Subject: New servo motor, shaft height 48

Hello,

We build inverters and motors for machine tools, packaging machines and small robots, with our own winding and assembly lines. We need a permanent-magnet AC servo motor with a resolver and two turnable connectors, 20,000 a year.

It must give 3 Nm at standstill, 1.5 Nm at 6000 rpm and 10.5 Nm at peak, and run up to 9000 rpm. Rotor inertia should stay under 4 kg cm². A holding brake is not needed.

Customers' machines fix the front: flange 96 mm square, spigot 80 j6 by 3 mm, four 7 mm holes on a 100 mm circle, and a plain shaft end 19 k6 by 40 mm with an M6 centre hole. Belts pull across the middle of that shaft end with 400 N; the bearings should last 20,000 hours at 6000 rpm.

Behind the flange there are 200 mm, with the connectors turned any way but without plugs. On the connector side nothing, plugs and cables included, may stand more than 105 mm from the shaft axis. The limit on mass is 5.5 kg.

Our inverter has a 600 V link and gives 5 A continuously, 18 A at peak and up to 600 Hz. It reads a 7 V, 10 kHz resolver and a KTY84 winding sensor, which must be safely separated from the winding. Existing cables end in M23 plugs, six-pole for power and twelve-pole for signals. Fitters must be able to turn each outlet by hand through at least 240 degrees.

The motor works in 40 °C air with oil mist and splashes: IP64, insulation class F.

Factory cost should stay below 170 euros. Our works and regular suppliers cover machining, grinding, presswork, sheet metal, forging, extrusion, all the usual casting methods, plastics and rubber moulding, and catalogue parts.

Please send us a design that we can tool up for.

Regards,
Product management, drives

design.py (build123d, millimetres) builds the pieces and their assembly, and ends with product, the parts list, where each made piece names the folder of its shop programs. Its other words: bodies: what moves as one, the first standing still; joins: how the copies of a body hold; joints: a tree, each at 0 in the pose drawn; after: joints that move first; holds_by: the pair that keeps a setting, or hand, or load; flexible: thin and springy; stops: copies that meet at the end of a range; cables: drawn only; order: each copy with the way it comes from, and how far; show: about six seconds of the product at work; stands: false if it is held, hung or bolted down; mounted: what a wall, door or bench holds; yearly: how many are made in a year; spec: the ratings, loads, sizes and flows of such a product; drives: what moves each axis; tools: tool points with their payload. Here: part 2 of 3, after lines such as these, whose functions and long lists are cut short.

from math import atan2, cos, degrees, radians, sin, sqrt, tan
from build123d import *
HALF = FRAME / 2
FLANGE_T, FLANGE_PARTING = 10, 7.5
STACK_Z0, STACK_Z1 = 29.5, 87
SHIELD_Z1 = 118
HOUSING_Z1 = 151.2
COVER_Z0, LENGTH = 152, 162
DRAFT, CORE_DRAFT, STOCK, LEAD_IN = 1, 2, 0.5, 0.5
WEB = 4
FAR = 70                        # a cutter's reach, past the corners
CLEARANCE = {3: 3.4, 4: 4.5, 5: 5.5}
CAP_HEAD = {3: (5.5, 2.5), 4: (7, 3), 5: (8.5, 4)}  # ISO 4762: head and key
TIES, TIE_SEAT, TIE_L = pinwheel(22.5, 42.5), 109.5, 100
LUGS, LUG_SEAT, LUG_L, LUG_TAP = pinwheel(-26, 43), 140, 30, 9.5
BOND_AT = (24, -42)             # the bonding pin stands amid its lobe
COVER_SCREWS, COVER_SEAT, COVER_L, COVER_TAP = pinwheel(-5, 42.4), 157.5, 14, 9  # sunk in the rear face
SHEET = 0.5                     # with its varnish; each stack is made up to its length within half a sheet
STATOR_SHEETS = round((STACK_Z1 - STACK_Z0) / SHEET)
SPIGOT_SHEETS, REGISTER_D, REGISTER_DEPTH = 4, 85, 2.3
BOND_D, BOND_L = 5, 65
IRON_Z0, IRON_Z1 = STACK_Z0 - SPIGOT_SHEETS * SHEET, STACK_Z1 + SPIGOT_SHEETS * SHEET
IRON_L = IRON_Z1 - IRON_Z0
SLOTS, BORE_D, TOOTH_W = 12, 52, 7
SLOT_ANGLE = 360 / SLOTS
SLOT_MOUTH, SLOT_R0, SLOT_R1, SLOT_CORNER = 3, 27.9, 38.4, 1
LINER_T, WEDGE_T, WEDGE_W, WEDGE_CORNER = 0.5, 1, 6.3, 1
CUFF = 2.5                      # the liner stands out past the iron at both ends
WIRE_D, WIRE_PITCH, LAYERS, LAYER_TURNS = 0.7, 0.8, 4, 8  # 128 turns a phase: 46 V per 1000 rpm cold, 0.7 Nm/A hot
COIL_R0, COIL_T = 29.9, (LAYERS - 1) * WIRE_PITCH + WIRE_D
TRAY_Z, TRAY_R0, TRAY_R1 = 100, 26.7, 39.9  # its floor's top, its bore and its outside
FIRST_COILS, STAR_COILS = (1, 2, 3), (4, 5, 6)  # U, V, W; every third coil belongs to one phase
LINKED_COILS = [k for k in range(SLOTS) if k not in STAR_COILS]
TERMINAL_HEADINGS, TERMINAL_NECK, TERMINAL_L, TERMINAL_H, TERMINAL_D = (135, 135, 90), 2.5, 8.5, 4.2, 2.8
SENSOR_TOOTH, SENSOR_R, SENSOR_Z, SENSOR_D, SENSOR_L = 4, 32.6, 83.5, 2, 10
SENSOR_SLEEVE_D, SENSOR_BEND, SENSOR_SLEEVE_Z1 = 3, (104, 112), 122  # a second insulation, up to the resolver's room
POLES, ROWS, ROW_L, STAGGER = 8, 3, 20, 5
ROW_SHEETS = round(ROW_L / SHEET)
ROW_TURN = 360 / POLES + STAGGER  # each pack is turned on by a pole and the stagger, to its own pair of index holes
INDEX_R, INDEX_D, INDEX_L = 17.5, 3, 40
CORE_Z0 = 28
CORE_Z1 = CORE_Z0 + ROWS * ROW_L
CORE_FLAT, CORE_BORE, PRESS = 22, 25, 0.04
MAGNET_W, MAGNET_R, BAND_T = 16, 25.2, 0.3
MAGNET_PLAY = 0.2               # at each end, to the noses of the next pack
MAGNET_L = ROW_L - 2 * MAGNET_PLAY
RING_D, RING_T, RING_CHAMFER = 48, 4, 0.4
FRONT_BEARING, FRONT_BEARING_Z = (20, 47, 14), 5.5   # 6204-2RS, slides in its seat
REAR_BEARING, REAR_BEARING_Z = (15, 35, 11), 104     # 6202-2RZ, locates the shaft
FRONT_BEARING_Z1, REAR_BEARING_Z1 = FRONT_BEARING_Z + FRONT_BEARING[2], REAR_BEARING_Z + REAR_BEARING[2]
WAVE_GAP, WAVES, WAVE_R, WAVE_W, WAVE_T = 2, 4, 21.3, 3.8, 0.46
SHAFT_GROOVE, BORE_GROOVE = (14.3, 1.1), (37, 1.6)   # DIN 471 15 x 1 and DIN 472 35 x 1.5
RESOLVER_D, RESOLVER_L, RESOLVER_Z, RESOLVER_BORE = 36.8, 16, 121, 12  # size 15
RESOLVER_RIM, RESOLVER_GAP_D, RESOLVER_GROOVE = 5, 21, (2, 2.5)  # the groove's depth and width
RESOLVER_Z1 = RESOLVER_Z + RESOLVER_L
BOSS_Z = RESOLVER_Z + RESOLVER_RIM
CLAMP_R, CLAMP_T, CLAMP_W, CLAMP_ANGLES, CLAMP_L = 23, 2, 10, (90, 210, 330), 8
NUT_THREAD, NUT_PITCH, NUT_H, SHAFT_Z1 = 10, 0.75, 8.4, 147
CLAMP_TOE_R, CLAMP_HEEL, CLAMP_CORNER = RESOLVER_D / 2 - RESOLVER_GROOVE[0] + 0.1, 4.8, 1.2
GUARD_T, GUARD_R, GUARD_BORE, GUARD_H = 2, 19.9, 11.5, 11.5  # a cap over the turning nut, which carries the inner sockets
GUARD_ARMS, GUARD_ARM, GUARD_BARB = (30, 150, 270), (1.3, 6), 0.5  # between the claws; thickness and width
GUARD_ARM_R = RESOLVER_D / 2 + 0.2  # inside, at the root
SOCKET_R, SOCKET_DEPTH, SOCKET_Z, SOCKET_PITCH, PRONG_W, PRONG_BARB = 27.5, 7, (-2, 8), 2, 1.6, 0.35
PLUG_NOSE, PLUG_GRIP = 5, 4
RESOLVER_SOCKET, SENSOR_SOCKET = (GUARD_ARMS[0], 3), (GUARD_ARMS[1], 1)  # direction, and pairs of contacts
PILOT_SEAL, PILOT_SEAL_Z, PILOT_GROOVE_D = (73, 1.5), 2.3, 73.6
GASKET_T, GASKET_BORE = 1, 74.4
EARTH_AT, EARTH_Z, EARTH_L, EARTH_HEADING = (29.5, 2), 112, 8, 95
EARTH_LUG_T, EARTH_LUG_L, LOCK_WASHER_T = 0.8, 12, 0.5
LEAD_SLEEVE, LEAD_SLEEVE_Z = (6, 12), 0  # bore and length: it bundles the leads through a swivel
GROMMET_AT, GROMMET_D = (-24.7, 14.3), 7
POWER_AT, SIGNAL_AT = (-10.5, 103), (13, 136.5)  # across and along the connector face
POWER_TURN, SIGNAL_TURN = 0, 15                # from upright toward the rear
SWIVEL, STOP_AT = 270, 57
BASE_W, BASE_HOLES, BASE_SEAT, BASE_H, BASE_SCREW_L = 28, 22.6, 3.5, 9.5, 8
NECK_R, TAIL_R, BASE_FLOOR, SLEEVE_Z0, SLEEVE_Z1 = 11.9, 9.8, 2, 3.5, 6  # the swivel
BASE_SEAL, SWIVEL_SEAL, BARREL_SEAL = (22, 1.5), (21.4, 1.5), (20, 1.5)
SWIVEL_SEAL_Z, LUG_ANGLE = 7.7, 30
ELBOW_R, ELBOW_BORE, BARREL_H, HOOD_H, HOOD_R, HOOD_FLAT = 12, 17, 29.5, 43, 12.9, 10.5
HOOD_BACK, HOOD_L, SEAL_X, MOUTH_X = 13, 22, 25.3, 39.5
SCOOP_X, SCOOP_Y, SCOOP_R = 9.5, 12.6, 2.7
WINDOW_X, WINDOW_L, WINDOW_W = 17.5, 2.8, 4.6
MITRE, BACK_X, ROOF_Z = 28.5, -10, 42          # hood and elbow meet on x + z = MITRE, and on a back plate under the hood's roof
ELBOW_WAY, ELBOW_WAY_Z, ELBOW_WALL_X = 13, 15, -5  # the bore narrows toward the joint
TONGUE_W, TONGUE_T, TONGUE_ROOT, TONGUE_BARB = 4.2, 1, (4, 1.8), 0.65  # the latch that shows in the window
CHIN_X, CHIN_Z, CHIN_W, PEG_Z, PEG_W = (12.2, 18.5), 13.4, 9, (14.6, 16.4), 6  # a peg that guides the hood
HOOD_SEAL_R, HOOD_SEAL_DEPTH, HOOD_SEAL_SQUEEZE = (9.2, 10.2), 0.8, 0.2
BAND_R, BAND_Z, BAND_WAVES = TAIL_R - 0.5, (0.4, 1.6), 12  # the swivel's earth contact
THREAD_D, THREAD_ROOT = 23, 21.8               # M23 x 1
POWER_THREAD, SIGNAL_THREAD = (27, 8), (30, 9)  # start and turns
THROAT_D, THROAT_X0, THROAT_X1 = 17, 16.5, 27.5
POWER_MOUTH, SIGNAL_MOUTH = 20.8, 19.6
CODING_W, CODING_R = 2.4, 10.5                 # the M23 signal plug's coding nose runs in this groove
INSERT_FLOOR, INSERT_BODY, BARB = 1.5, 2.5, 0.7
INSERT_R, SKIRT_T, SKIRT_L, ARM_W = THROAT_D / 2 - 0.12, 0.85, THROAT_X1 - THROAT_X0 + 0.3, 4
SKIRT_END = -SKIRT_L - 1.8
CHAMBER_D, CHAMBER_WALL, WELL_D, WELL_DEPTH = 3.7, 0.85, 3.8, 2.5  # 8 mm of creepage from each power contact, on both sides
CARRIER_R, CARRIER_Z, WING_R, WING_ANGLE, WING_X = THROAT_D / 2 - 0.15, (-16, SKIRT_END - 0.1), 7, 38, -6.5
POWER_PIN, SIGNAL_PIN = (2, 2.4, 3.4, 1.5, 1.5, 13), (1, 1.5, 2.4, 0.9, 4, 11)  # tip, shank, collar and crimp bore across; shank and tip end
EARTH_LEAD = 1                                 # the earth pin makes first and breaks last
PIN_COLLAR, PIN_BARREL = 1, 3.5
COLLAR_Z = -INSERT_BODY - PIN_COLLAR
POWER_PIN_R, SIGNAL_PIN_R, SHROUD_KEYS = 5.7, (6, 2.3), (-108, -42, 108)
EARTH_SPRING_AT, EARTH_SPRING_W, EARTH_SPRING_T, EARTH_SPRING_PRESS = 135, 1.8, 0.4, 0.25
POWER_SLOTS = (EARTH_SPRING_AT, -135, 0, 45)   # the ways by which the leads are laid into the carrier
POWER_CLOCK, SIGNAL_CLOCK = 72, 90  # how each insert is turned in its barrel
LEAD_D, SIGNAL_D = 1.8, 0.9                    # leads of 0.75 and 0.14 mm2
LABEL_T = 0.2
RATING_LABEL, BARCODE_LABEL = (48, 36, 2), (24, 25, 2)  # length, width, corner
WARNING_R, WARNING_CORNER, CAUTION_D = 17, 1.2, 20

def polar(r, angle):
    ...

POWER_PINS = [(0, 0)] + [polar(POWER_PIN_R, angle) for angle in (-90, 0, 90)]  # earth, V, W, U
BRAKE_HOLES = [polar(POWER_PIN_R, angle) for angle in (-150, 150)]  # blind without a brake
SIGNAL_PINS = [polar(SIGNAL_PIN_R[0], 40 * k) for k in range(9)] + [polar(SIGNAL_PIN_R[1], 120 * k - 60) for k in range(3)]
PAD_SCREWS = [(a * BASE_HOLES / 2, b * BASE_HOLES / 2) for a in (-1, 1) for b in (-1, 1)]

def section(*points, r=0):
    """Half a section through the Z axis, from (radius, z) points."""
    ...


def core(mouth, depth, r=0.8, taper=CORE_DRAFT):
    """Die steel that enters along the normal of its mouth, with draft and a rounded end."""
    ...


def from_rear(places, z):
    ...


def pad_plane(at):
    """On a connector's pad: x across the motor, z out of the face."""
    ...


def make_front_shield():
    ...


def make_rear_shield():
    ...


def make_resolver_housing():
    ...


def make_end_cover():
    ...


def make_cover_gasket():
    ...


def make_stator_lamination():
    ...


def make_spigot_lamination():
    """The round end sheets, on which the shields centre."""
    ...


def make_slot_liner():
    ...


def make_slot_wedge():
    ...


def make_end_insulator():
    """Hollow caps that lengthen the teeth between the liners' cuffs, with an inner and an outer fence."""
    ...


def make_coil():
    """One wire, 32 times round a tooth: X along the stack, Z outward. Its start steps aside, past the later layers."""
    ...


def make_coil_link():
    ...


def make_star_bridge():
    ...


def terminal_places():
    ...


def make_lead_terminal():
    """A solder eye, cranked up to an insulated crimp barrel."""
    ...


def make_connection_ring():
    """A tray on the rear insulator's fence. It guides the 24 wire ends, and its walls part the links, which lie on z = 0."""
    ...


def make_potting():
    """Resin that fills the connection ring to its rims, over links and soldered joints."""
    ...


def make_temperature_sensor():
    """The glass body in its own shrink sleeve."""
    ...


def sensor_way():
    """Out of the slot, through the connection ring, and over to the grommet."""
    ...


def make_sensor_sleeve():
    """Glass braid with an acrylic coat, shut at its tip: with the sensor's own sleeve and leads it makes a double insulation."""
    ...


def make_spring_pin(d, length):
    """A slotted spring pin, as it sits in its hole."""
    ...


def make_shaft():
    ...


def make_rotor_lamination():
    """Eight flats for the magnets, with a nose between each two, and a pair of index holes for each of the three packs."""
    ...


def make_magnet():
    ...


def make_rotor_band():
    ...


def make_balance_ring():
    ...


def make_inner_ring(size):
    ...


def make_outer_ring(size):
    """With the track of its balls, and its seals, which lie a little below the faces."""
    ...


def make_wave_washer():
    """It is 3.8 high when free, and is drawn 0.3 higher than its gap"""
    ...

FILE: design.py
def make_retaining_ring(groove_d, t, width):
    """DIN 471 with its width outward, DIN 472 with a negative width."""
    r, eye = groove_d / 2, groove_d / 2 + 0.75 * width
    with BuildPart() as p:
        with BuildSketch():
            Circle(max(r, r + width))
            Circle(min(r, r + width), mode=Mode.SUBTRACT)
            with Locations((eye, 2.6), (eye, -2.6)):
                Circle(0.62 * abs(width))
                Circle(0.8, mode=Mode.SUBTRACT)
            Rectangle(2 * r, 1.6, align=(Align.MIN, Align.CENTER), mode=Mode.SUBTRACT)
        extrude(amount=t)
    return p.part


def make_resolver_stator():
    r, bore, rim, (depth, width) = RESOLVER_D / 2, RESOLVER_GAP_D / 2 + 0.3, RESOLVER_RIM + 0.03, RESOLVER_GROOVE
    with BuildPart() as p:
        revolve(section((bore, 0), (r - 0.2, 0), (r, 0.2), (r, rim), (r - depth, rim), (r - depth, RESOLVER_RIM + width), (r, RESOLVER_RIM + width),
                        (r, RESOLVER_L - 0.5), (r - 0.5, RESOLVER_L), (bore, RESOLVER_L)))
    return p.part


def make_resolver_rotor():
    r, bore = RESOLVER_GAP_D / 2, RESOLVER_BORE / 2
    with BuildPart() as p:
        revolve(section((bore + 0.4, 0), (r - 1, 0), (r, 1), (r, RESOLVER_L - 1), (r - 1, RESOLVER_L), (bore, RESOLVER_L), (bore, 0.4)))
    return p.part


def clamp_outline():
    with BuildSketch() as s:
        with Locations((CLAMP_HEEL, 0)):
            Rectangle(CLAMP_R, CLAMP_W, align=(Align.MAX, Align.CENTER))
        with Locations((-CLAMP_R, 0)):
            Circle(CLAMP_TOE_R, mode=Mode.SUBTRACT)
        fillet([v for v in s.vertices() if v.Y], CLAMP_CORNER)
    return s.sketch


def make_resolver_clamp():
    """A claw whose hollow toe fits the floor of the stator's groove, so that it cannot turn with its screw.

    The screw runs free and is tightened to 1 Nm: 630 N on the toe, 660 MPa in the claw.
    """
    with BuildPart() as p:
        extrude(clamp_outline(), CLAMP_T)
        Hole(CLEARANCE[3] / 2)
    return p.part


def socket_width(pairs):
    return (pairs + 1) * SOCKET_PITCH + 1


def guard_window():
    """Over each barb, so that the mould needs no slide."""
    with BuildSketch() as s:
        with Locations((GUARD_ARM_R, 0)):
            Rectangle(3.5, GUARD_ARM[1], align=(Align.MAX, Align.CENTER))
    return s.sketch


def make_lead_guard():
    """It lies on the resolver's stator at z = 0 and latches in its groove. Its cap keeps every lead off the nut; two forks hold the sockets."""
    lean, inside, (arm_t, arm_w) = GUARD_H * tan(radians(DRAFT)), RESOLVER_D / 2 + 0.05, GUARD_ARM
    catch, mouth, cap = RESOLVER_RIM + RESOLVER_GROOVE[1] - RESOLVER_L, SOCKET_R + SOCKET_DEPTH / 2 + 0.05, GUARD_BORE + GUARD_T
    with BuildPart() as arm:
        with BuildSketch(Plane.XZ):
            Polygon((GUARD_ARM_R, 0), (GUARD_ARM_R + arm_t, 0), (GUARD_ARM_R + arm_t - lean, catch - 1.8), (inside + 0.2, catch - 1.8),
                    (inside - GUARD_BARB, catch - 0.4), (inside - GUARD_BARB, catch), (inside, catch), align=None)
        extrude(amount=arm_w / 2, both=True)
        with BuildSketch(mode=Mode.PRIVATE) as root:
            Rectangle(2 * GUARD_R + 4, arm_w)
        extrude(root.sketch, -GUARD_H, taper=DRAFT, mode=Mode.INTERSECT)
    with BuildPart() as p:
        with BuildSketch():
            Circle(GUARD_R)
            with Locations(*[Rot(0, 0, angle) for angle in GUARD_ARMS]):
                Rectangle(GUARD_R + 1, arm_w + 2 * PRONG_W, align=(Align.MIN, Align.CENTER))
            for angle, pairs in (RESOLVER_SOCKET, SENSOR_SOCKET):
                half, root_r = socket_width(pairs) / 2 + 0.05, mouth - SOCKET_DEPTH - 0.1
                prong = [(root_r, half), (mouth, half), (mouth, half - PRONG_BARB), (mouth + 0.4, half - PRONG_BARB), (mouth + 1.8, half + 0.3),
                         (mouth + 1.8, half + PRONG_W), (root_r, half + PRONG_W), (cap + 4, half + PRONG_W + 2)]
                with Locations(Rot(0, 0, angle)):
                    Polygon(*[(x, -y) for x, y in reversed(prong)], *prong, align=None)
            with Locations(*[Rot(0, 0, angle) for angle in GUARD_ARMS]):
                add(guard_window(), mode=Mode.SUBTRACT)
        extrude(amount=GUARD_T)
        revolve(section((0, GUARD_T), (cap, GUARD_T), (cap - lean, GUARD_H + GUARD_T), (0, GUARD_H + GUARD_T)))
        fillet(p.faces().sort_by(Axis.Z)[-1].edges(), GUARD_T + 1)
        add(core(Face(Wire.make_circle(GUARD_BORE)), GUARD_H, r=1, taper=DRAFT), mode=Mode.SUBTRACT)
        with Locations(*[Rot(0, 0, angle) for angle in GUARD_ARMS]):
            add(arm.part)
    return p.part


def plug_nose(pairs, grow=0):
    """One corner is cut off, so that it goes in one way only."""
    with BuildSketch() as s:
        Rectangle(SOCKET_DEPTH - 2 + 2 * grow, socket_width(pairs) - 2 + 2 * grow)
        chamfer(s.vertices().sort_by_distance((SOCKET_DEPTH, SOCKET_DEPTH))[0], 1)
    return s.sketch


def make_inner_socket(pairs):
    """Its flanges take a fork of the guard between them; the plug's latch hooks under its ledge."""
    bottom, top = SOCKET_Z
    with BuildPart() as p:
        with BuildSketch(Plane.XY.offset(bottom)):
            Rectangle(SOCKET_DEPTH, socket_width(pairs))
        extrude(amount=top - bottom)
        with Locations((0, 0, -0.5), (0, 0, GUARD_T + 0.55)):
            Box(SOCKET_DEPTH, socket_width(pairs) + 2 * PRONG_W, 1)
        with Locations((SOCKET_DEPTH / 2, 0, top - 1.5)):
            Box(1, 2.5, 1.5, align=(Align.CENTER, Align.CENTER, Align.MIN))
        extrude(plug_nose(pairs, 0.05).moved(Pos(0, 0, top)), -PLUG_NOSE, mode=Mode.SUBTRACT)
    return p.part


def make_inner_plug(pairs):
    """It stands on its socket at z = 0."""
    side = SOCKET_DEPTH / 2
    with BuildPart() as p:
        Box(SOCKET_DEPTH, socket_width(pairs), PLUG_GRIP, align=(Align.CENTER, Align.CENTER, Align.MIN))
        extrude(plug_nose(pairs), 0.2 - PLUG_NOSE)
        with BuildSketch(Plane.XZ):
            Polygon((side, PLUG_GRIP - 1), (side + 0.55, PLUG_GRIP - 1), (side + 0.55, -1.5), (side + 0.05, -1.5), (side + 0.05, -1.8),
                    (side + 0.7, -3), (side + 1.2, -3), (side + 1.2, PLUG_GRIP), (side, PLUG_GRIP), align=None)
        extrude(amount=1.25, both=True)
    return p.part


def make_resolver_nut():
    with BuildPart() as p:
        with BuildSketch():
            RegularPolygon(8, 6, major_radius=False)
            Circle(NUT_THREAD / 2, mode=Mode.SUBTRACT)
        extrude(amount=NUT_H)
        revolve(section((0, 0), (8, 0), (9.3, 1), (9.3, NUT_H - 1), (8, NUT_H), (0, NUT_H)), mode=Mode.INTERSECT)
    return p.part


def make_cap_screw(d, length):
    head, key = CAP_HEAD[d]
    with BuildPart() as p:
        revolve(section((0, -length), (0.38 * d, -length), (d / 2, 0.12 * d - length), (d / 2, 0), (head / 2, 0), (head / 2, 0.9 * d), (head / 2 - 0.1 * d, d), (0, d)))
        with BuildSketch(Plane.XY.offset(d)):
            RegularPolygon(key / 2, 6, major_radius=False)
        extrude(amount=-0.55 * d, mode=Mode.SUBTRACT)
    return p.part


def make_star_screw(d, length):
    """ISO 14579: a cap screw with a six-lobed socket."""
    head = CAP_HEAD[d][0]
    with BuildPart() as p:
        revolve(section((0, -length), (0.38 * d, -length), (d / 2, 0.12 * d - length), (d / 2, 0), (head / 2, 0), (head / 2, 0.85 * d), (head / 2 - 0.15 * d, d), (0, d)))
        with BuildSketch(Plane.XY.offset(d)):
            Circle(0.47 * d)
            with PolarLocations(0.5 * d, 6, 30):
                Circle(0.17 * d, mode=Mode.SUBTRACT)
        extrude(amount=-0.4 * d, mode=Mode.SUBTRACT)
    return p.part


def make_o_ring(bore, cord):
    with BuildPart() as p:
        Torus((bore + cord) / 2, cord / 2)
    return p.part


def make_earth_lug():
    with BuildPart() as p:
        with BuildSketch():
            Circle(4)
            Rectangle(EARTH_LUG_L, 3, align=(Align.MIN, Align.CENTER))
            Circle(2.15, mode=Mode.SUBTRACT)
        extrude(amount=EARTH_LUG_T)
        with BuildSketch(Plane.YZ.offset(EARTH_LUG_L)):
            with Locations((0, 1.8)):
                Circle(1.7)
                Circle(0.9, mode=Mode.SUBTRACT)
        extrude(amount=-5)
    return p.part


def make_lock_washer():
    """A waved washer, pressed flat."""
    with BuildPart() as p:
        with BuildSketch():
            Circle(4.5)
            Circle(2.15, mode=Mode.SUBTRACT)
        extrude(amount=LOCK_WASHER_T)
    return p.part


def make_lead_sleeve():
    with BuildPart() as p:
        with BuildSketch():
            Circle(LEAD_SLEEVE[0] / 2 + 0.4)
            Circle(LEAD_SLEEVE[0] / 2, mode=Mode.SUBTRACT)
        extrude(amount=LEAD_SLEEVE[1])
    return p.part


def make_grommet():
    r, bore = GROMMET_D / 2, SENSOR_SLEEVE_D / 2
    with BuildPart() as p:
        revolve(section((bore, -1.2), (r + 0.4, -1.2), (r + 1, 0), (r, 0), (r, WEB), (r + 1, WEB), (r + 0.4, WEB + 1.2), (bore, WEB + 1.2)))
    return p.part


# ================================================================ connectors: Z out of the pad, X along the barrel
def sector(r0, r1, z, middle, angle):
    """A section to revolve through an angle about a middle direction."""
    return section((r0, z[0]), (r1, z[0]), (r1, z[1]), (r0, z[1])).rotate(Axis.Z, middle - angle / 2)


def make_connector_base():
    bore, stop = NECK_R + 0.1, 360 - SWIVEL - LUG_ANGLE
    with BuildPart() as p:
        with BuildSketch():
            RectangleRounded(BASE_W, BASE_W, 2.7)
        extrude(amount=BASE_H)
        # the corners slope up to a round collar, with a seat for each screw
        revolve(section((0, 0), (20, 0), (20, BASE_SEAT), (13.6, BASE_H - 1.5), (13.6, BASE_H - 0.3), (13.3, BASE_H), (0, BASE_H)), mode=Mode.INTERSECT)
        with BuildSketch(Plane.XY.offset(BASE_SEAT)):
            with PolarLocations(BASE_HOLES / sqrt(2) + 2, 4, 45):
                SlotCenterToCenter(4, 5.9)
        extrude(amount=BASE_H, mode=Mode.SUBTRACT)
        with Locations(*from_rear(PAD_SCREWS, BASE_SEAT)):
            Hole(1.6)
        # swivel bore, O-ring groove and stop rib
        revolve(section((0, 0), (TAIL_R + 0.1, 0), (TAIL_R + 0.1, BASE_FLOOR), (bore, BASE_FLOOR), (bore, BASE_H), (0, BASE_H)), mode=Mode.SUBTRACT)
        revolve(section((10.8, 0), (12.8, 0), (12.8, 1.15), (10.8, 1.15)), mode=Mode.SUBTRACT)
        revolve(sector(TAIL_R + 0.5, bore + 0.5, (BASE_FLOOR, SLEEVE_Z0), -STOP_AT, stop), revolution_arc=stop)
    return p.part


def make_friction_sleeve():
    """Its teeth sit in the base; its ring is drawn 0.1 into the elbow's tail."""
    with BuildPart() as p:
        with BuildSketch():
            Circle(TAIL_R + 0.9)
            with PolarLocations(NECK_R - 0.7, 8):
                Rectangle(1.5, 1.5)
            Circle(TAIL_R - 0.1, mode=Mode.SUBTRACT)
        extrude(amount=SLEEVE_Z1 - SLEEVE_Z0)
    return p.part


def make_swivel_contact():
    """A waved bronze band in a groove of the elbow's tail, drawn 0.15 into the base: it earths the elbow at every angle."""
    with BuildPart() as p:
        with BuildSketch(Plane.XY.offset(BAND_Z[0])):
            for inset, mode in ((0, Mode.ADD), (0.2, Mode.SUBTRACT)):
                radii = (TAIL_R + 0.25 - inset, BAND_R + 0.25 - inset)
                Polygon(*[polar(radii[k % 2], 180 * k / BAND_WAVES) for k in range(2 * BAND_WAVES)], align=None, mode=mode)
        extrude(amount=BAND_Z[1] - BAND_Z[0])
    return p.part


BARREL = Plane((0, 0, BARREL_H), x_dir=(0, 1, 0), z_dir=(1, 0, 0))


def elbow_side(shift=0):
    """All that lies on the elbow's side of its joint with the hood, which slides on along the barrel."""
    with BuildPart() as p:
        with BuildSketch(Plane.XZ):
            with Locations((shift, 0)):
                Polygon((-FAR, 0), (MITRE, 0), (BACK_X, MITRE - BACK_X), (BACK_X, ROOF_Z), (-FAR, ROOF_Z), align=None)
        extrude(amount=HOOD_R + 1, both=True)
    return p.part


def joint_ring(r0, r1, proud):
    """A ring round the barrel's axis that follows the joint, sunk into the elbow."""
    with BuildPart() as p:
        with BuildSketch(BARREL):
            Circle(r1)
            Circle(r0, mode=Mode.SUBTRACT)
        extrude(amount=HOOD_L, both=True)
        add(elbow_side(proud), mode=Mode.INTERSECT)
        add(elbow_side(-HOOD_SEAL_DEPTH), mode=Mode.SUBTRACT)
    return p.part


def make_hood_seal():
    return joint_ring(*HOOD_SEAL_R, HOOD_SEAL_SQUEEZE)


def wings(grow=0):
    """Two legs of a contact carrier, which stand in the elbow's back wall; Z along the barrel, from the hood's shoulder."""
    angle = WING_ANGLE + 15 * grow
    with BuildPart() as p:
        for middle in (0, 180):
            revolve(sector(WING_R - grow, CARRIER_R + grow, (WING_X - THROAT_X1, CARRIER_Z[0]), middle, angle), revolution_arc=angle)
    return p.part


def angled_shell():
    """Elbow and hood as one hollow body, without neck and barrel."""
    top, shoulder = HOOD_H - BARREL_H, polar(HOOD_R, 40)
    with BuildPart() as p:
        with BuildSketch(Plane.YZ.offset(HOOD_L)):
            with Locations((0, BARREL_H)):
                Circle(HOOD_R)
                Polygon(shoulder, (HOOD_FLAT / 2, top), (-HOOD_FLAT / 2, top), (-shoulder[0], shoulder[1]), align=None)
                # shallow grip flutes
                for angle in (-32, -12, 8, 28):
                    with Locations(polar(HOOD_R + 1.2, angle), polar(HOOD_R + 1.2, 180 - angle)):
                        Circle(1.45, mode=Mode.SUBTRACT)
        extrude(amount=-HOOD_L - HOOD_BACK - 1)
        with BuildSketch():
            Circle(HOOD_BACK)  # it clears the heads of the base screws at every angle
            Rectangle(HOOD_L, 2 * HOOD_R + 1, align=(Align.MIN, Align.CENTER))
        extrude(amount=HOOD_H, mode=Mode.INTERSECT)
        with BuildSketch(Plane.XY.offset(BASE_H + 0.2)):
            Circle(ELBOW_R)
        extrude(amount=BARREL_H - BASE_H - 0.2)
        # a scoop on each side
        with BuildSketch(Plane.XY.offset(BASE_H)):
            with Locations((SCOOP_X, SCOOP_Y), (SCOOP_X, -SCOOP_Y)):
                Circle(SCOOP_R)
        extrude(amount=HOOD_H, mode=Mode.SUBTRACT)
        # the way for the leads
        revolve(section((0, 0), (ELBOW_BORE / 2, 0), (ELBOW_BORE / 2, ELBOW_WAY_Z - 2), (ELBOW_WAY / 2, ELBOW_WAY_Z), (ELBOW_WAY / 2, BARREL_H), (0, BARREL_H)), mode=Mode.SUBTRACT)
        with BuildSketch(BARREL.offset(ELBOW_WALL_X)):
            Circle(THROAT_D / 2)
        extrude(amount=HOOD_L - ELBOW_WALL_X, mode=Mode.SUBTRACT)
    return p.part


def make_connector_elbow():
    """Without its hood it is open toward the barrel, and all four base screws lie free."""
    bore, z, catch, (root_l, root_t) = ELBOW_BORE / 2, SWIVEL_SEAL_Z, WINDOW_X - WINDOW_L / 2, TONGUE_ROOT
    with BuildPart() as p:
        add(angled_shell())
        add(elbow_side(), mode=Mode.INTERSECT)
        # neck with its O-ring groove, tail with the contact band's groove and flared under the base, and stop lug
        revolve(section((bore, -1.5), (TAIL_R + 0.5, -1.5), (TAIL_R + 0.5, -0.1), (TAIL_R, -0.1), (TAIL_R, BAND_Z[0] - 0.05), (BAND_R, BAND_Z[0] - 0.05),
                        (BAND_R, BAND_Z[1] + 0.05), (TAIL_R, BAND_Z[1] + 0.05), (TAIL_R, SLEEVE_Z1), (NECK_R, SLEEVE_Z1), (NECK_R, z - 1),
                        (10.8, z - 1), (10.8, z + 1), (NECK_R, z + 1), (NECK_R, BASE_H + 0.2), (bore, BASE_H + 0.2)))
        revolve(sector(TAIL_R - 0.5, NECK_R - 0.2, (BASE_FLOOR + 0.1, SLEEVE_Z0 - 0.1), 0, LUG_ANGLE), revolution_arc=LUG_ANGLE)
        # the seal's groove and the seats of the carrier's wings
        add(joint_ring(HOOD_SEAL_R[0] - 0.2, HOOD_SEAL_R[1] + 0.3, HOOD_SEAL_SQUEEZE), mode=Mode.SUBTRACT)
        with Locations(BARREL.offset(THROAT_X1)):
            add(wings(0.1), mode=Mode.SUBTRACT)
        # latch and peg: the seal holds the hood pressed against both, which bonds it to the elbow
        with BuildSketch(Plane.XZ):
            Polygon((BACK_X, ROOF_Z - root_t), (BACK_X + root_l, ROOF_Z - root_t), (BACK_X + root_l + 2, ROOF_Z - TONGUE_T),
                    (catch + WINDOW_L - 0.1, ROOF_Z - TONGUE_T), (catch + WINDOW_L - 0.1, ROOF_Z - 0.1), (catch + 1.4, ROOF_Z + TONGUE_BARB),
                    (catch, ROOF_Z + TONGUE_BARB), (catch, ROOF_Z), (BACK_X, ROOF_Z), align=None)
        extrude(amount=TONGUE_W / 2, both=True)
        with BuildSketch(Plane.XZ):
            Polygon((ELBOW_R - 1, PEG_Z[0]), (CHIN_X[1] - 2.5, PEG_Z[0]), (CHIN_X[1] - 1.5, PEG_Z[0] + 0.5), (CHIN_X[1] - 1.5, PEG_Z[1]), (ELBOW_R - 1, PEG_Z[1]), align=None)
        extrude(amount=PEG_W / 2, both=True)
    return p.part


def make_hood(mouth, thread, coded=False):
    """The cast thread has a flat on each parting line."""
    root, crest, throat, (start, turns) = THREAD_ROOT / 2, THREAD_D / 2, THROAT_D / 2, thread
    ridges = [point for k in range(turns) for point in ((root, start + k + 0.1), (crest, start + k + 0.45), (crest, start + k + 0.6), (root, start + k + 0.95))]
    lead_in = 0.3 * (root - mouth / 2)
    with BuildPart() as barrel:
        revolve(section((0, HOOD_L), (12.3, HOOD_L), (12.3, SEAL_X - 1.8), (11.4, SEAL_X - 1.5), (11.4, SEAL_X - 0.9), (10.1, SEAL_X - 0.9), (10.1, SEAL_X + 0.9),
                        (11.4, SEAL_X + 0.9), (11.4, SEAL_X + 1.5), (root, SEAL_X + 1.5), *ridges, (root, MOUTH_X), (0, MOUTH_X)))
        with Locations((0, root + 1.1, MOUTH_X), (0, -root - 1.1, MOUTH_X)):
            Box(10, 2, MOUTH_X - start, align=(Align.CENTER, Align.CENTER, Align.MAX), mode=Mode.SUBTRACT)
    with BuildPart() as bore:
        # throat, with a recess behind it for the insert's barb and a keyway that clocks the insert
        revolve(section((0, -HOOD_BACK), (throat, -HOOD_BACK), (throat, THROAT_X0 - 4), (throat + 0.8, THROAT_X0 - 3), (throat + 0.8, THROAT_X0), (throat, THROAT_X0),
                        (throat, THROAT_X1 - 0.4), (throat + 0.4, THROAT_X1), (mouth / 2, THROAT_X1), (mouth / 2, MOUTH_X - lead_in), (mouth / 2 + lead_in, MOUTH_X), (0, MOUTH_X)))
        with Locations((0, throat, THROAT_X1)):
            Box(2.2, 1.6, 3.5, align=(Align.CENTER, Align.CENTER, Align.MAX))
        if coded:
            # the coding groove begins at the mouth, 3.5 ahead of the pins: the plug enters in one position only
            with Locations((0, 0, MOUTH_X)):
                Box(CODING_W, CODING_R, MOUTH_X - THROAT_X1 - INSERT_FLOOR, align=(Align.CENTER, Align.MIN, Align.MAX))
    with BuildPart() as p:
        add(angled_shell())
        add(elbow_side(), mode=Mode.SUBTRACT)
        with Locations(BARREL):
            add(barrel.part)
            add(bore.part, mode=Mode.SUBTRACT)
        # chin with the peg's pocket
        with Locations((CHIN_X[0], 0, CHIN_Z)):
            Box(CHIN_X[1] - CHIN_X[0], CHIN_W, BARREL_H - HOOD_R - CHIN_Z + 1.5, align=(Align.MIN, Align.CENTER, Align.MIN))
        with Locations((CHIN_X[0], 0, PEG_Z[0])):
            Box(CHIN_X[1] - CHIN_X[0] - 1.2, PEG_W + 0.2, PEG_Z[1] - PEG_Z[0] + 0.1, align=(Align.MIN, Align.CENTER, Align.MIN), mode=Mode.SUBTRACT)
        # the latch's channel, outside the seal, and its window
        with Locations((BACK_X, 0, ROOF_Z)):
            Box(WINDOW_X + WINDOW_L / 2 + 0.5 - BACK_X, TONGUE_W + 0.2, TONGUE_ROOT[1], align=(Align.MIN, Align.CENTER, Align.MAX), mode=Mode.SUBTRACT)
        with Locations((WINDOW_X, 0, HOOD_H)):
            Box(WINDOW_L, WINDOW_W, HOOD_H - ROOF_Z + 0.2, align=(Align.CENTER, Align.CENTER, Align.MAX), mode=Mode.SUBTRACT)
    return p.part


def insert_body(mouth, clock, places, pin):
    """Its floor lies on z = 0, on the hood's shoulder. An arm of its skirt, away from the phases, latches behind the throat."""
    r, slope, inner = mouth / 2 - 0.15, tan(radians(0.6)), INSERT_R - SKIRT_T
    lean, rise = -SKIRT_END * slope, tan(radians(DRAFT))
    with BuildPart() as p:
        revolve(section((0, INSERT_FLOOR), (r - INSERT_FLOOR * rise, INSERT_FLOOR), (r, 0), (INSERT_R, 0), (INSERT_R - lean, SKIRT_END),
                        (inner - lean + 0.05, SKIRT_END), (inner - 2 * lean, -INSERT_BODY), (0, -INSERT_BODY)))
        with BuildPart() as barb:
            revolve(section((inner, -SKIRT_L), (INSERT_R + BARB, -SKIRT_L), (INSERT_R + BARB, -SKIRT_L - 0.3), (INSERT_R - 0.3, SKIRT_END), (inner, SKIRT_END)))
            Box(15, ARM_W, 40, align=(Align.MAX, Align.CENTER, Align.CENTER), mode=Mode.INTERSECT)
        with BuildSketch(Plane.XY.offset(SKIRT_END), mode=Mode.PRIVATE) as slits:
            with GridLocations(0, ARM_W + 1.3, 1, 2):
                Rectangle(15, 1.3, align=(Align.MAX, Align.CENTER))
        extrude(slits.sketch, -SKIRT_END - INSERT_BODY, taper=0.6, mode=Mode.SUBTRACT)
        with Locations(Rot(0, 0, -clock) * Pos(0, INSERT_R)):
            Box(1.8, 1.2, 3, align=(Align.CENTER, Align.CENTER, Align.MAX))  # key
        with Locations(*from_rear(places, INSERT_FLOOR)):
            Hole(pin[1] / 2 + 0.03, INSERT_FLOOR + INSERT_BODY)
    return p.part


def make_power_insert():
    """Each contact stands in a well in front, and in a deep chamber of its own behind."""
    r, length, rise = POWER_MOUTH / 2 - 0.15, MOUTH_X - THROAT_X1, tan(radians(DRAFT))
    with BuildPart() as p:
        add(insert_body(POWER_MOUTH, POWER_CLOCK, POWER_PINS, POWER_PIN))
        # shroud with the plug's three keys
        revolve(section((r - 1.2, 0), (r, 0), (r - length * rise, length), (r - 1.2 + length * rise, length)))
        with BuildSketch(Plane.XY.offset(INSERT_FLOOR)):
            with Locations(*[Rot(0, 0, a) * Pos(r - 1.3, 0) for a in SHROUD_KEYS]):
                Rectangle(1.4, 3.4)
        extrude(amount=length - INSERT_FLOOR, taper=DRAFT)
        with Locations(*from_rear(POWER_PINS + BRAKE_HOLES, INSERT_FLOOR)):
            Hole(WELL_D / 2, WELL_DEPTH)
        # chambers, and a slit for the earth spring
        with BuildSketch(Plane.XY.offset(SKIRT_END)):
            with Locations(*POWER_PINS):
                Circle(CHAMBER_D / 2 + CHAMBER_WALL + 0.3)
            Circle(INSERT_R - 0.3, mode=Mode.INTERSECT)
        extrude(amount=-SKIRT_END - INSERT_BODY)
        with BuildSketch(Plane.XY.offset(SKIRT_END)):
            with Locations(*POWER_PINS):
                Circle(CHAMBER_D / 2)
            with Locations(Rot(0, 0, EARTH_SPRING_AT)):
                Rectangle(INSERT_R + 1, EARTH_SPRING_W + 0.2, align=(Align.MIN, Align.CENTER))
        extrude(amount=-SKIRT_END - INSERT_BODY, mode=Mode.SUBTRACT)
    return p.part


def make_signal_insert():
    return insert_body(SIGNAL_MOUTH, SIGNAL_CLOCK, SIGNAL_PINS, SIGNAL_PIN)


def make_carrier(posts, clock, places, slots, pin, lead):
    """The insert's rear half. The leads are laid in sideways, and the collars rest on it; its wings pass the plug's push on to the elbow."""
    with BuildPart() as p:
        with BuildSketch(Plane.XY.offset(CARRIER_Z[0])):
            Circle(CARRIER_R)
        extrude(amount=CARRIER_Z[1] - CARRIER_Z[0])
        with Locations(Rot(0, 0, -clock)):
            add(wings())
        for at, d, top in posts:
            with Locations((*at, CARRIER_Z[1])):
                Cylinder(d / 2, top - CARRIER_Z[1], align=(Align.CENTER, Align.CENTER, Align.MIN))
        with BuildSketch():
            for at, heading in zip(places, slots):
                with Locations(Pos(*at) * Rot(0, 0, heading)):
                    Circle(pin[1] / 2 + 0.05)
                    Rectangle(CARRIER_R + 1, lead + 0.1, align=(Align.MIN, Align.CENTER))
        extrude(amount=WING_X - THROAT_X1, mode=Mode.SUBTRACT)
    return p.part


def make_power_carrier():
    posts = [(at, CHAMBER_D - 0.1, COLLAR_Z - EARTH_SPRING_T * (k == 0)) for k, at in enumerate(POWER_PINS)]
    return make_carrier(posts, POWER_CLOCK, POWER_PINS, POWER_SLOTS, POWER_PIN, LEAD_D)


def make_signal_carrier():
    posts = [((0, 0), 2 * SIGNAL_PIN_R[0] + SIGNAL_PIN[2], COLLAR_Z)]
    return make_carrier(posts, SIGNAL_CLOCK, SIGNAL_PINS, [degrees(atan2(y, x)) for x, y in SIGNAL_PINS], SIGNAL_PIN, SIGNAL_D)


def make_pin(size, lead=0):
    """A crimp contact. Its collar, under z = 0, is shut in between insert and carrier."""
    tip, shank, collar, bore = (d / 2 for d in size[:4])
    end, front, top = -PIN_COLLAR - PIN_BARREL, size[4], size[5] + lead
    with BuildPart() as p:
        revolve(section((0, -PIN_COLLAR), (bore, -PIN_COLLAR - 0.4), (bore, end), (shank, end), (shank, -PIN_COLLAR), (collar, -PIN_COLLAR), (collar, 0), (shank, 0),
                        (shank, front - 0.5), (tip, front), (tip, top - tip), (0.8 * tip, top - 0.4 * tip), (0.35 * tip, top), (0, top)))
    return p.part


def make_earth_spring():
    """Its eye is fast on the earth pin, under the collar at z = 0; its finger is drawn into the hood's throat, and earths the hood."""
    tip = THROAT_D / 2 + EARTH_SPRING_PRESS
    with BuildPart() as p:
        with BuildSketch(Plane.XZ):
            with BuildLine():
                FilletPolyline((0, 0), (6, 0), (tip + 0.1, -6), (tip - 0.7, -7.3), radius=0.8)
                offset(amount=EARTH_SPRING_T, side=Side.RIGHT)
            make_face()
        extrude(amount=EARTH_SPRING_W / 2, both=True)
        Cylinder(POWER_PIN[2] / 2, EARTH_SPRING_T, align=(Align.CENTER, Align.CENTER, Align.MAX))
        Hole(POWER_PIN[1] / 2, 1)
    return p.part


# ================================================================ film labels, without their print
def make_rating_label():
    with BuildPart() as p:
        with BuildSketch():
            RectangleRounded(*RATING_LABEL)
        extrude(amount=LABEL_T)
    return p.part


def make_barcode_label():
    with BuildPart() as p:
        with BuildSketch():
            RectangleRounded(*BARCODE_LABEL)
        extrude(amount=LABEL_T)
    return p.part


def make_warning_label():
    with BuildPart() as p:
        with BuildSketch() as s:
            RegularPolygon(WARNING_R, 3, rotation=90)
            fillet(s.vertices(), WARNING_CORNER)
        extrude(amount=LABEL_T)
    return p.part


def make_caution_label():
    with BuildPart() as p:
        with BuildSketch():
            Circle(CAUTION_D / 2)
        extrude(amount=LABEL_T)
    return p.part


# ================================================================ places
MOTOR = Plane((0, 0, HALF), x_dir=(0, 0, 1), z_dir=(1, 0, 0)).location
FLIP = Rot(180, 0, 0)
POWER_PAD, SIGNAL_PAD = MOTOR * pad_plane(POWER_AT).location, MOTOR * pad_plane(SIGNAL_AT).location

POWER, SIGNAL = POWER_PAD * Rot(0, 0, -POWER_TURN), SIGNAL_PAD * Rot(0, 0, -SIGNAL_TURN)
PADS, ELBOWS, CLOCKS = (POWER_PAD, SIGNAL_PAD), (POWER, SIGNAL), (POWER_CLOCK, SIGNAL_CLOCK)
POWER_INSERT, SIGNAL_INSERT = (elbow * BARREL.location * Pos(0, 0, THROAT_X1) * Rot(0, 0, clock) for elbow, clock in zip(ELBOWS, CLOCKS))
TOP_FACE = MOTOR * pad_plane((0, 0)).location
SIDE_FACE = MOTOR * Rot(0, 0, -90) * pad_plane((0, 0)).location
EARTH = MOTOR * Pos(*EARTH_AT, EARTH_Z) * FLIP * Rot(0, 0, -EARTH_HEADING)


def station(z, turn=0):
    return MOTOR * Pos(0, 0, z) * Rot(0, 0, turn)


def tooth(k):
    return station(0, (k + 0.5) * SLOT_ANGLE)


TERMINALS = [station(TRAY_Z) * place for place in terminal_places()]
SOCKETS = [station(RESOLVER_Z1, angle) * Pos(SOCKET_R, 0) for angle, _ in (RESOLVER_SOCKET, SENSOR_SOCKET)]
PLUGS = [socket * Pos(0, 0, SOCKET_Z[1]) for socket in SOCKETS]


if __name__ == "__main__":
    stator_sheet, spigot_sheet, rotor_sheet = make_stator_lamination(), make_spigot_lamination(), make_rotor_lamination()
    insulator, liner, wedge, coil = make_end_insulator(), make_slot_liner(), make_slot_wedge(), make_coil()
    magnet, balance_ring, clamp = make_magnet(), make_balance_ring(), make_resolver_clamp()
    base, elbow, sleeve = make_connector_base(), make_connector_elbow(), make_friction_sleeve()
    link, terminal, index_pin = make_coil_link(), make_lead_terminal(), make_spring_pin(INDEX_D, INDEX_L)
    power_pin, signal_pin, swivel_contact, hood_seal = make_pin(POWER_PIN), make_pin(SIGNAL_PIN), make_swivel_contact(), make_hood_seal()
    tie_screw, housing_screw, cover_screw = make_cap_screw(5, TIE_L), make_cap_screw(4, LUG_L), make_cap_screw(4, COVER_L)
    clamp_screw, base_screw = make_cap_screw(3, CLAMP_L), make_star_screw(3, BASE_SCREW_L)
    assembly = Compound(children=[
        MOTOR * make_front_shield(),  # Front shield-1
        MOTOR * make_rear_shield(),  # Rear shield-1
        MOTOR * make_resolver_housing(),  # Resolver housing-1
        MOTOR * make_end_cover(),  # End cover-1
        station((HOUSING_Z1 + COVER_Z0 - GASKET_T) / 2) * make_cover_gasket(),  # Cover gasket-1
        station(SHIELD_Z1 + PILOT_SEAL_Z) * make_o_ring(*PILOT_SEAL),  # Housing O-ring-1
        *[station(STACK_Z0 + k * SHEET) * stator_sheet for k in range(STATOR_SHEETS)],  # Stator lamination
        *[station(z + k * SHEET) * spigot_sheet for z in (IRON_Z0, STACK_Z1) for k in range(SPIGOT_SHEETS)],  # Spigot lamination
        MOTOR * Pos(*BOND_AT, STACK_Z0) * make_spring_pin(BOND_D, BOND_L),  # Bonding pin-1
        station(IRON_Z0) * FLIP * insulator,  # End insulator-1
        station(IRON_Z1) * insulator,  # End insulator-2
        *[station(IRON_Z0 - CUFF, k * SLOT_ANGLE) * liner for k in range(SLOTS)],  # Slot liner
        *[station(IRON_Z0 + IRON_L / 2, k * SLOT_ANGLE) * Pos(SLOT_R0 + LINER_T, 0) * Rot(0, 90, 0) * wedge for k in range(SLOTS)],  # Slot wedge
        *[tooth(k) * Pos(COIL_R0, 0, IRON_Z0 + IRON_L / 2) * Rot(0, 90, 0) * coil for k in range(SLOTS)],  # Coil
        station(TRAY_Z) * make_connection_ring(),  # Connection ring-1
        *[station(TRAY_Z, k * SLOT_ANGLE) * link for k in LINKED_COILS],  # Coil link
        station(TRAY_Z) * make_star_bridge(),  # Star bridge-1
        *[place * terminal for place in TERMINALS],  # Lead terminal
        station(TRAY_Z) * make_potting(),  # Potting-1
        MOTOR * Pos(sensor_way()[0]) * make_temperature_sensor(),  # Temperature sensor-1
        MOTOR * make_sensor_sleeve(),  # Sensor sleeve-1
        MOTOR * make_shaft(),  # Shaft-1
        *[station(CORE_Z0 + k * SHEET, k // ROW_SHEETS * ROW_TURN) * rotor_sheet for k in range(ROWS * ROW_SHEETS)],  # Rotor lamination
        *[station((CORE_Z0 + CORE_Z1 - INDEX_L) / 2, side) * Pos(INDEX_R, 0) * index_pin for side in (0, 180)],  # Index pin
        *[station(CORE_Z0 + row * ROW_L + MAGNET_PLAY, row * STAGGER + k * 360 / POLES) * Pos(CORE_FLAT, 0) * magnet for row in range(ROWS) for k in range(POLES)],  # Magnet
        station(CORE_Z0) * make_rotor_band(),  # Rotor band-1
        *[station(z) * balance_ring for z in (CORE_Z0 - RING_T, CORE_Z1)],  # Balance ring
        station(FRONT_BEARING_Z) * make_inner_ring(FRONT_BEARING),  # Front bearing inner-1
        station(FRONT_BEARING_Z) * make_outer_ring(FRONT_BEARING),  # Front bearing outer-1
        station(REAR_BEARING_Z) * make_inner_ring(REAR_BEARING),  # Rear bearing inner-1
        station(REAR_BEARING_Z) * make_outer_ring(REAR_BEARING),  # Rear bearing outer-1
        station(FRONT_BEARING_Z - WAVE_GAP / 2) * make_wave_washer(),  # Wave washer-1
        station(REAR_BEARING_Z1) * make_retaining_ring(SHAFT_GROOVE[0], 1, 2.4),  # Shaft ring-1
        station(REAR_BEARING_Z1) * make_retaining_ring(BORE_GROOVE[0], 1.5, -3.4),  # Bore ring-1
        station(RESOLVER_Z) * make_resolver_stator(),  # Resolver stator-1
        station(RESOLVER_Z) * make_resolver_rotor(),  # Resolver rotor-1
        station(RESOLVER_Z1) * make_resolver_nut(),  # Resolver nut-1
        station(RESOLVER_Z1) * make_lead_guard(),  # Lead guard-1
        SOCKETS[0] * make_inner_socket(RESOLVER_SOCKET[1]),  # Resolver socket-1
        SOCKETS[1] * make_inner_socket(SENSOR_SOCKET[1]),  # Sensor socket-1
        PLUGS[0] * make_inner_plug(RESOLVER_SOCKET[1]),  # Resolver plug-1
        PLUGS[1] * make_inner_plug(SENSOR_SOCKET[1]),  # Sensor plug-1
        *[station(BOSS_Z, a) * Pos(CLAMP_R, 0) * clamp for a in CLAMP_ANGLES],  # Resolver clamp
        *[station(BOSS_Z + CLAMP_T, a) * Pos(CLAMP_R, 0) * clamp_screw for a in CLAMP_ANGLES],  # Clamp screw
        *[MOTOR * place * tie_screw for place in from_rear(TIES, TIE_SEAT)],  # Tie screw
        *[MOTOR * place * housing_screw for place in from_rear(LUGS, LUG_SEAT)],  # Housing screw
        *[MOTOR * place * cover_screw for place in from_rear(COVER_SCREWS, COVER_SEAT)],  # Cover screw
        EARTH * make_earth_lug(),  # Earth lug-1
        EARTH * Pos(0, 0, EARTH_LUG_T) * make_lock_washer(),  # Lock washer-1
        EARTH * Pos(0, 0, EARTH_LUG_T + LOCK_WASHER_T) * make_cap_screw(4, EARTH_L),  # Earth screw-1
        MOTOR * Pos(*GROMMET_AT, SHIELD_Z1 - WEB) * make_grommet(),  # Grommet-1
        POWER_PAD * base,  # Connector base-1
        SIGNAL_PAD * Rot(0, 0, 180) * base,  # Connector base-2
        *[pad * Pos(0, 0, SLEEVE_Z0) * sleeve for pad in PADS],  # Friction sleeve
        *[place * elbow for place in ELBOWS],  # Connector elbow
        *[place * Pos(0, 0, SWIVEL_SEAL_Z) * make_o_ring(*SWIVEL_SEAL) for place in ELBOWS],  # Swivel seal
        *[place * swivel_contact for place in ELBOWS],  # Swivel contact
        *[place * hood_seal for place in ELBOWS],  # Hood seal
        POWER * make_hood(POWER_MOUTH, POWER_THREAD),  # Power hood-1
        SIGNAL * make_hood(SIGNAL_MOUTH, SIGNAL_THREAD, coded=True),  # Signal hood-1
        *[pad * Pos(0, 0, 0.58) * make_o_ring(*BASE_SEAL) for pad in PADS],  # Base O-ring
        *[place * BARREL.location * Pos(0, 0, SEAL_X) * make_o_ring(*BARREL_SEAL) for place in ELBOWS],  # Barrel O-ring
        *[place * Pos(0, 0, LEAD_SLEEVE_Z) * make_lead_sleeve() for place in ELBOWS],  # Lead sleeve
        POWER_INSERT * make_power_insert(),  # Power insert-1
        SIGNAL_INSERT * make_signal_insert(),  # Signal insert-1
        POWER_INSERT * make_power_carrier(),  # Power carrier-1
        SIGNAL_INSERT * make_signal_carrier(),  # Signal carrier-1
        POWER_INSERT * Pos(0, 0, -INSERT_BODY) * make_pin(POWER_PIN, EARTH_LEAD),  # Earth pin-1
        POWER_INSERT * Pos(0, 0, COLLAR_Z) * Rot(0, 0, EARTH_SPRING_AT) * make_earth_spring(),  # Earth spring-1
        *[POWER_INSERT * place * power_pin for place in from_rear(POWER_PINS[1:], -INSERT_BODY)],  # Power pin
        *[SIGNAL_INSERT * place * signal_pin for place in from_rear(SIGNAL_PINS, -INSERT_BODY)],  # Signal pin
        *[pad * place * base_screw for pad in PADS for place in from_rear(PAD_SCREWS, BASE_SEAT)],  # Base screw
        TOP_FACE * Pos(0, -49) * make_rating_label(),  # Rating label-1
        TOP_FACE * Pos(0, -FLANGE_PARTING) * Rot(DRAFT, 0, 0) * Pos(1, -7) * make_caution_label(),  # Caution label-1
        SIDE_FACE * Pos(15, -46.5) * make_barcode_label(),  # Barcode label-1
        SIDE_FACE * Pos(5, -75.5) * make_warning_label(),  # Warning label-1
    ])


# ================================================================ wiring
def way(body, place, point, direction):
    """A cable's point and heading, given in a piece's own frame."""
    at, ahead = (place * Pos(*point)).position, (place * Pos(*(Vector(point) + Vector(direction)))).position
    return [body, [round(v, 2) for v in at], [round(v, 3) for v in (ahead - at).normalized()]]


def cable(d, colour, *points):
    return {"d": d, "finish": f"{colour} plastic", "through": list(points)}


def lane(point, direction):
    """A cable's point and heading in the motor's frame."""
    return way("frame", MOTOR, point, direction)


# U, V, W: pin, colour, and the way from the terminal over the connection ring
PHASES = ((3, "black", [((-1, 35, 108), (-1, 0.45, 0))]), (1, "brown", [((-6.2, 40, 104), (-0.65, 1, -0.2))]), (2, "grey", []))
EARTH_WAY = [((21, 22.5, 108.3), (-0.7, 0.7, 0)), ((2, 30, 110.5), (-1, 0.2, 0))]
# from the inner plugs round the guard's cap to the signal connector
PLUG_WAYS = [[((19, 23, 153), (-0.5, 1, -0.2)), ((14, 31, 142), (-0.1, 0.6, -1))], [((-14, 21, 153.5), (1, 0.5, -0.2)), ((7, 31, 140), (0.7, 0.8, -0.5))]]
RESOLVER_LEADS = (("red", 5), ("black", 6), ("yellow", 7), ("blue", 4), ("white", 8), ("orange", 0))  # colour and pin
SENSOR_LEADS = (("red", 3), ("blue", 2))


def to_pin(which, pin):
    """Through the pad's hole, up the elbow, through the carrier and into the crimp barrel of a pin."""
    body, insert = ("power connector", "signal connector")[which], (POWER_INSERT, SIGNAL_INSERT)[which]
    toward = Vector(*pin) if any(pin) else Vector(-1, 0)  # every lead lies against the sleeve
    x, y, _ = toward.rotate(Axis.Z, CLOCKS[which] + 90).normalized() * (LEAD_SLEEVE[0] - (LEAD_D, SIGNAL_D)[which] - 0.1) / 2
    return [way("frame", ELBOWS[which], (x, y, LEAD_SLEEVE_Z), (0, 0, 1)), way(body, ELBOWS[which], (x, y, LEAD_SLEEVE_Z + LEAD_SLEEVE[1]), (0, 0, 1)),
            way(body, insert, (*pin, CARRIER_Z[0]), (0, 0, 1)), way(body, insert, (*pin, COLLAR_Z - PIN_BARREL), (0, 0, 1))]


def phase_lead(terminal, pin, colour, run):
    return cable(LEAD_D, colour, way("frame", terminal, (TERMINAL_L, 0, TERMINAL_H), (1, 0, 0)), *[lane(*at) for at in run], *to_pin(0, POWER_PINS[pin]))


def contact(k, count):
    """The place of contact k in an inner plug or socket of two rows."""
    return (k % 2 - 0.5) * SOCKET_PITCH, (k // 2 - (count / 2 - 1) / 2) * SOCKET_PITCH


def sensor_lead(k, colour):
    """Inside the sensor's sleeve to the resolver's room, and on to its socket."""
    tip, low, middle, high, end = sensor_way()
    across = Vector(-low.Y, low.X).normalized() * (k - 0.5) * SIGNAL_D
    slope = 2 * (middle - low).normalized() * (middle - low).normalized().Z - Vector(0, 0, 1)
    run = [(tip + (0, 0, SENSOR_L), (0, 0, 1)), (low, (0, 0, 1)), (middle, slope), (high, (0, 0, 1)), (end, (0, 0, 1))]
    return cable(SIGNAL_D, colour, *[lane(at + across, ahead) for at, ahead in run], way("frame", SOCKETS[1], (*contact(k, 2), SOCKET_Z[0]), (0, 0, 1)))


def resolver_lead(k, colour):
    """Out of the stator's side, between a claw and an arm of the guard, to its socket."""
    start = way("frame", station(RESOLVER_Z1 - 7, 5 * (k // 2) - 4), (RESOLVER_D / 2, 0, 1.2 * (k % 2)), (1, 0, 0))
    x, y = contact(k, len(RESOLVER_LEADS))
    return cable(SIGNAL_D, colour, start, way("frame", SOCKETS[0], (x, y - 6, SOCKET_Z[0] - 5.5), (0, 1, 0)), way("frame", SOCKETS[0], (x, y, SOCKET_Z[0]), (0, 0, 1)))


def plug_lead(which, k, count, colour, pin):
    """The signal connector's own harness, from an inner plug to a pin."""
    x, y = contact(k, count)
    run = [lane(Vector(at) + Vector(y, 0, x) / 2, ahead) for at, ahead in PLUG_WAYS[which]]
    return cable(SIGNAL_D, colour, way("frame", PLUGS[which], (x, y, PLUG_GRIP), (0, 0, 1)), *run, *to_pin(1, SIGNAL_PINS[pin]))


# ================================================================ product
REAR, FRONT, OUT, UP = [1, 0, 0], [-1, 0, 0], [0, -1, 0], [0, 0, 1]


def heading(place, direction):
    return way("", place, (0, 0, 0), direction)[2]


def put(names, source=None, travel=None, **more):
    step = {"put": [names] if isinstance(names, str) else names, **more}
    return {**step, "from": source, "travel": travel} if source else step


def copies(name, count, first=1):
    return [f"{name}-{k}" for k in range(first, first + count)]


def made(folder, material, finish):
    return {"folder": folder, "material": material, "finish": finish}


def cap_screw(d, length, locking=" with locking patch"):
    return {"bought": f"ISO4762 M{d}x{length}{locking}", "finish": "zinc steel"}


# the receptacles come from a connector maker as kits: base with elbow, hood with insert, contact carrier and crimp contacts
CONNECTOR = "M23 rotatable angled connector housing 630 V 30 A, for use to 130 C"
POWER_HOOD, SIGNAL_HOOD = "M23 power connector hood with 6-pole insert, 630 V 30 A", "M23 signal connector hood with 12-pole insert, coded"
EARTH_CONTACT = "leading crimp earth contact 2 mm with shell spring"
DRIVE_BEARING = "ball bearing 6204-2RS C3 with light-contact seals, seals and grease for 150 C"
LOCATING_BEARING = "ball bearing 6202-2RZ C3 with non-contact seals, seals and grease for 150 C"
RESOLVER = "frameless resolver size 15, 4 pole pairs, 7 V 10 kHz"
SENSOR = "temperature sensor KTY84-130, double sleeved for safe separation, 4 kV"
ZINC, NYLON, GILT = {"material": "zinc", "finish": "nickel"}, {"material": "PA6-GF30 V0", "finish": "black plastic"}, {"material": "brass C360", "finish": "gold"}
BEARING_STEEL = {"material": "bearing steel 100Cr6", "finish": "steel"}
BRONZE = {"material": "phosphor bronze", "finish": "tin", "flexible": True}
POWER_RANGE = [STOP_AT - 180 - POWER_TURN + end for end in (-SWIVEL / 2, SWIVEL / 2)]
SIGNAL_RANGE = [STOP_AT - SIGNAL_TURN + end for end in (-SWIVEL / 2, SWIVEL / 2)]
STACK = copies("Spigot lamination", SPIGOT_SHEETS) + copies("Stator lamination", STATOR_SHEETS) + copies("Spigot lamination", SPIGOT_SHEETS, SPIGOT_SHEETS + 1)
CORE = copies("Rotor lamination", ROWS * ROW_SHEETS)
MAGNETS = copies("Magnet", ROWS * POLES)
MIDDLE_SHEET = STACK[len(STACK) // 2]
POWER_CONTACTS, SIGNAL_CONTACTS = ["Earth pin-1", "Earth spring-1", *copies("Power pin", len(POWER_PINS) - 1)], copies("Signal pin", len(SIGNAL_PINS))
CONNECTORS = [(1, "Power", POWER_CONTACTS, POWER), (2, "Signal", SIGNAL_CONTACTS, SIGNAL)]
LINKS, LEAD_TERMINALS = copies("Coil link", len(LINKED_COILS)), copies("Lead terminal", len(FIRST_COILS))


def coil_name(k):
    return f"Coil-{k % SLOTS + 1}"


def swivelling(k, name, contacts):
    return [*[f"{piece}-{k}" for piece in ("Connector elbow", "Swivel seal", "Swivel contact", "Hood seal", "Barrel O-ring", "Lead sleeve")],
            *[f"{name} {piece}-1" for piece in ("hood", "insert", "carrier")], *contacts]


def base_steps(k, name):
    """The open elbow goes over the leads, which have their pins on, and is screwed down with a straight driver."""
    unit = [f"{piece}-{k}" for piece in ("Connector base", "Friction sleeve", "Swivel seal", "Swivel contact", "Hood seal", "Connector elbow")]
    steps = [put(unit), put(f"Base O-ring-{k}", [0, 1, 0], 5), put(f"Lead sleeve-{k}", [0, 1, 0], 20)]
    return [{"group": f"{name} base", "steps": steps}, put(f"@{name} base", OUT, 10), put(copies("Base screw", 4, 4 * k - 3), OUT, 50)]


def hood_steps(k, name, contacts, place):
    """The leads are laid into the carrier in front of the open elbow; then the hood slides over the pins and latches."""
    barrel = heading(place, (1, 0, 0))
    return [{"group": f"{name} contacts", "steps": [put(f"{name} carrier-1"), put(contacts, barrel, 12)]}, put(f"@{name} contacts", barrel, 25),
            {"group": f"{name} hood", "steps": [put([f"{name} hood-1", f"{name} insert-1"]), put(f"Barrel O-ring-{k}", barrel, 20)]},
            put(f"@{name} hood", barrel, 50)]


product = {
    "name": "AC servo motor",
    "yearly": 20000,
    "pieces": {
        "Front shield": made("front_shield", "aluminium A380", "aluminium"),
        "Rear shield": made("rear_shield", "aluminium A380", "aluminium"),
        "Resolver housing": made("resolver_housing", "aluminium A380", "aluminium"),
        "End cover": made("end_cover", "aluminium A380", "aluminium"),
        "Cover gasket": made("cover_gasket", "rubber FKM", "black rubber"),
        # the strip (EN 10106) comes from the mill with its insulating and bonding varnish on both faces
        "Stator lamination": made("stator_lamination", "electrical steel M400-50A", "#8c8176 varnish"),
        "Spigot lamination": made("spigot_lamination", "electrical steel M400-50A", "#8c8176 varnish"),
        "Rotor lamination": made("rotor_lamination", "electrical steel M400-50A", "#8c8176 varnish"),
        "End insulator": made("end_insulator", "PPS-GF40", "#e6dfc8 plastic"),
        "Slot liner": made("slot_liner", "PPSU", "white plastic"),
        "Slot wedge": made("slot_wedge", "PPSU", "white plastic"),
        "Shaft": made("shaft", "steel C45", "steel"),
        "Balance ring": made("balance_ring", "aluminium 6061-T6", "aluminium"),
        "Resolver clamp": made("resolver_clamp", "stainless spring steel 301", "stainless steel"),
        "Connection ring": made("connection_ring", "PPS-GF40", "#e6dfc8 plastic"),
        "Coil link": made("coil_link", "copper", "tin"),
        "Star bridge": made("star_bridge", "copper", "tin"),
        "Lead guard": made("lead_guard", "PA6-GF30", "black plastic"),
        "Rating label": made("rating_label", "PET", "#e3cb35 plastic"),
        "Caution label": made("caution_label", "PET", "#e8455a plastic"),
        "Barcode label": made("barcode_label", "PET", "#e4e2d2 plastic"),
        "Warning label": made("warning_label", "PET", "#f0cb2e plastic"),
        "Magnet": {"bought": f"NdFeB loaf magnet N42SH {MAGNET_L} x {MAGNET_W} x 3.2", "material": "NdFeB", "finish": "nickel", "grams": 6.5},
        # 5.4 m of wire a tooth, which a needle winder lays through the slot's mouth
        "Coil": {"bought": f"enamelled copper winding wire {WIRE_D} mm, grade 2, class 200", "material": "copper", "finish": "copper"},
        "Rotor band": {"bought": "glass fibre banding tape with epoxy", "material": "glass", "finish": "#c9c58e plastic", "grams": 5.5},
        "Lead terminal": {"bought": "solder terminal with insulated crimp barrel, 0.75 mm2", "material": "copper", "finish": "tin"},
        "Potting": {"bought": "epoxy potting resin, class F", "material": "epoxy", "finish": "#8a5a24 plastic", "grams": 7},
        "Temperature sensor": {"bought": SENSOR, "finish": "white plastic", "grams": 0.3},
        "Sensor sleeve": {"bought": SENSOR, "material": "glass", "finish": "#b8472e plastic"},
        "Index pin": {"bought": f"slotted spring pin ISO 8752 {INDEX_D} x {INDEX_L}", "material": "spring steel", "finish": "steel"},
        "Bonding pin": {"bought": f"slotted spring pin ISO 8752 {BOND_D} x {BOND_L}", "material": "spring steel", "finish": "steel"},
        "Front bearing inner": {"bought": DRIVE_BEARING, **BEARING_STEEL, "grams": 30},
        "Front bearing outer": {"bought": DRIVE_BEARING, **BEARING_STEEL, "grams": 76},
        "Rear bearing inner": {"bought": LOCATING_BEARING, **BEARING_STEEL, "grams": 13},
        "Rear bearing outer": {"bought": LOCATING_BEARING, **BEARING_STEEL, "grams": 32},
        "Wave washer": {"bought": "bearing preload wave spring for a 47 bore, 3.8 free, 129 N at 2.0",
                        "material": "spring steel", "finish": "blackened steel", "flexible": True},
        "Shaft ring": {"bought": "retaining ring DIN 471 15 x 1", "material": "spring steel", "finish": "blackened steel", "flexible": True},
        "Bore ring": {"bought": "retaining ring DIN 472 35 x 1.5", "material": "spring steel", "finish": "blackened steel", "flexible": True},
        "Resolver stator": {"bought": RESOLVER, "finish": "steel", "grams": 60},
        "Resolver rotor": {"bought": RESOLVER, "finish": "steel", "grams": 25},
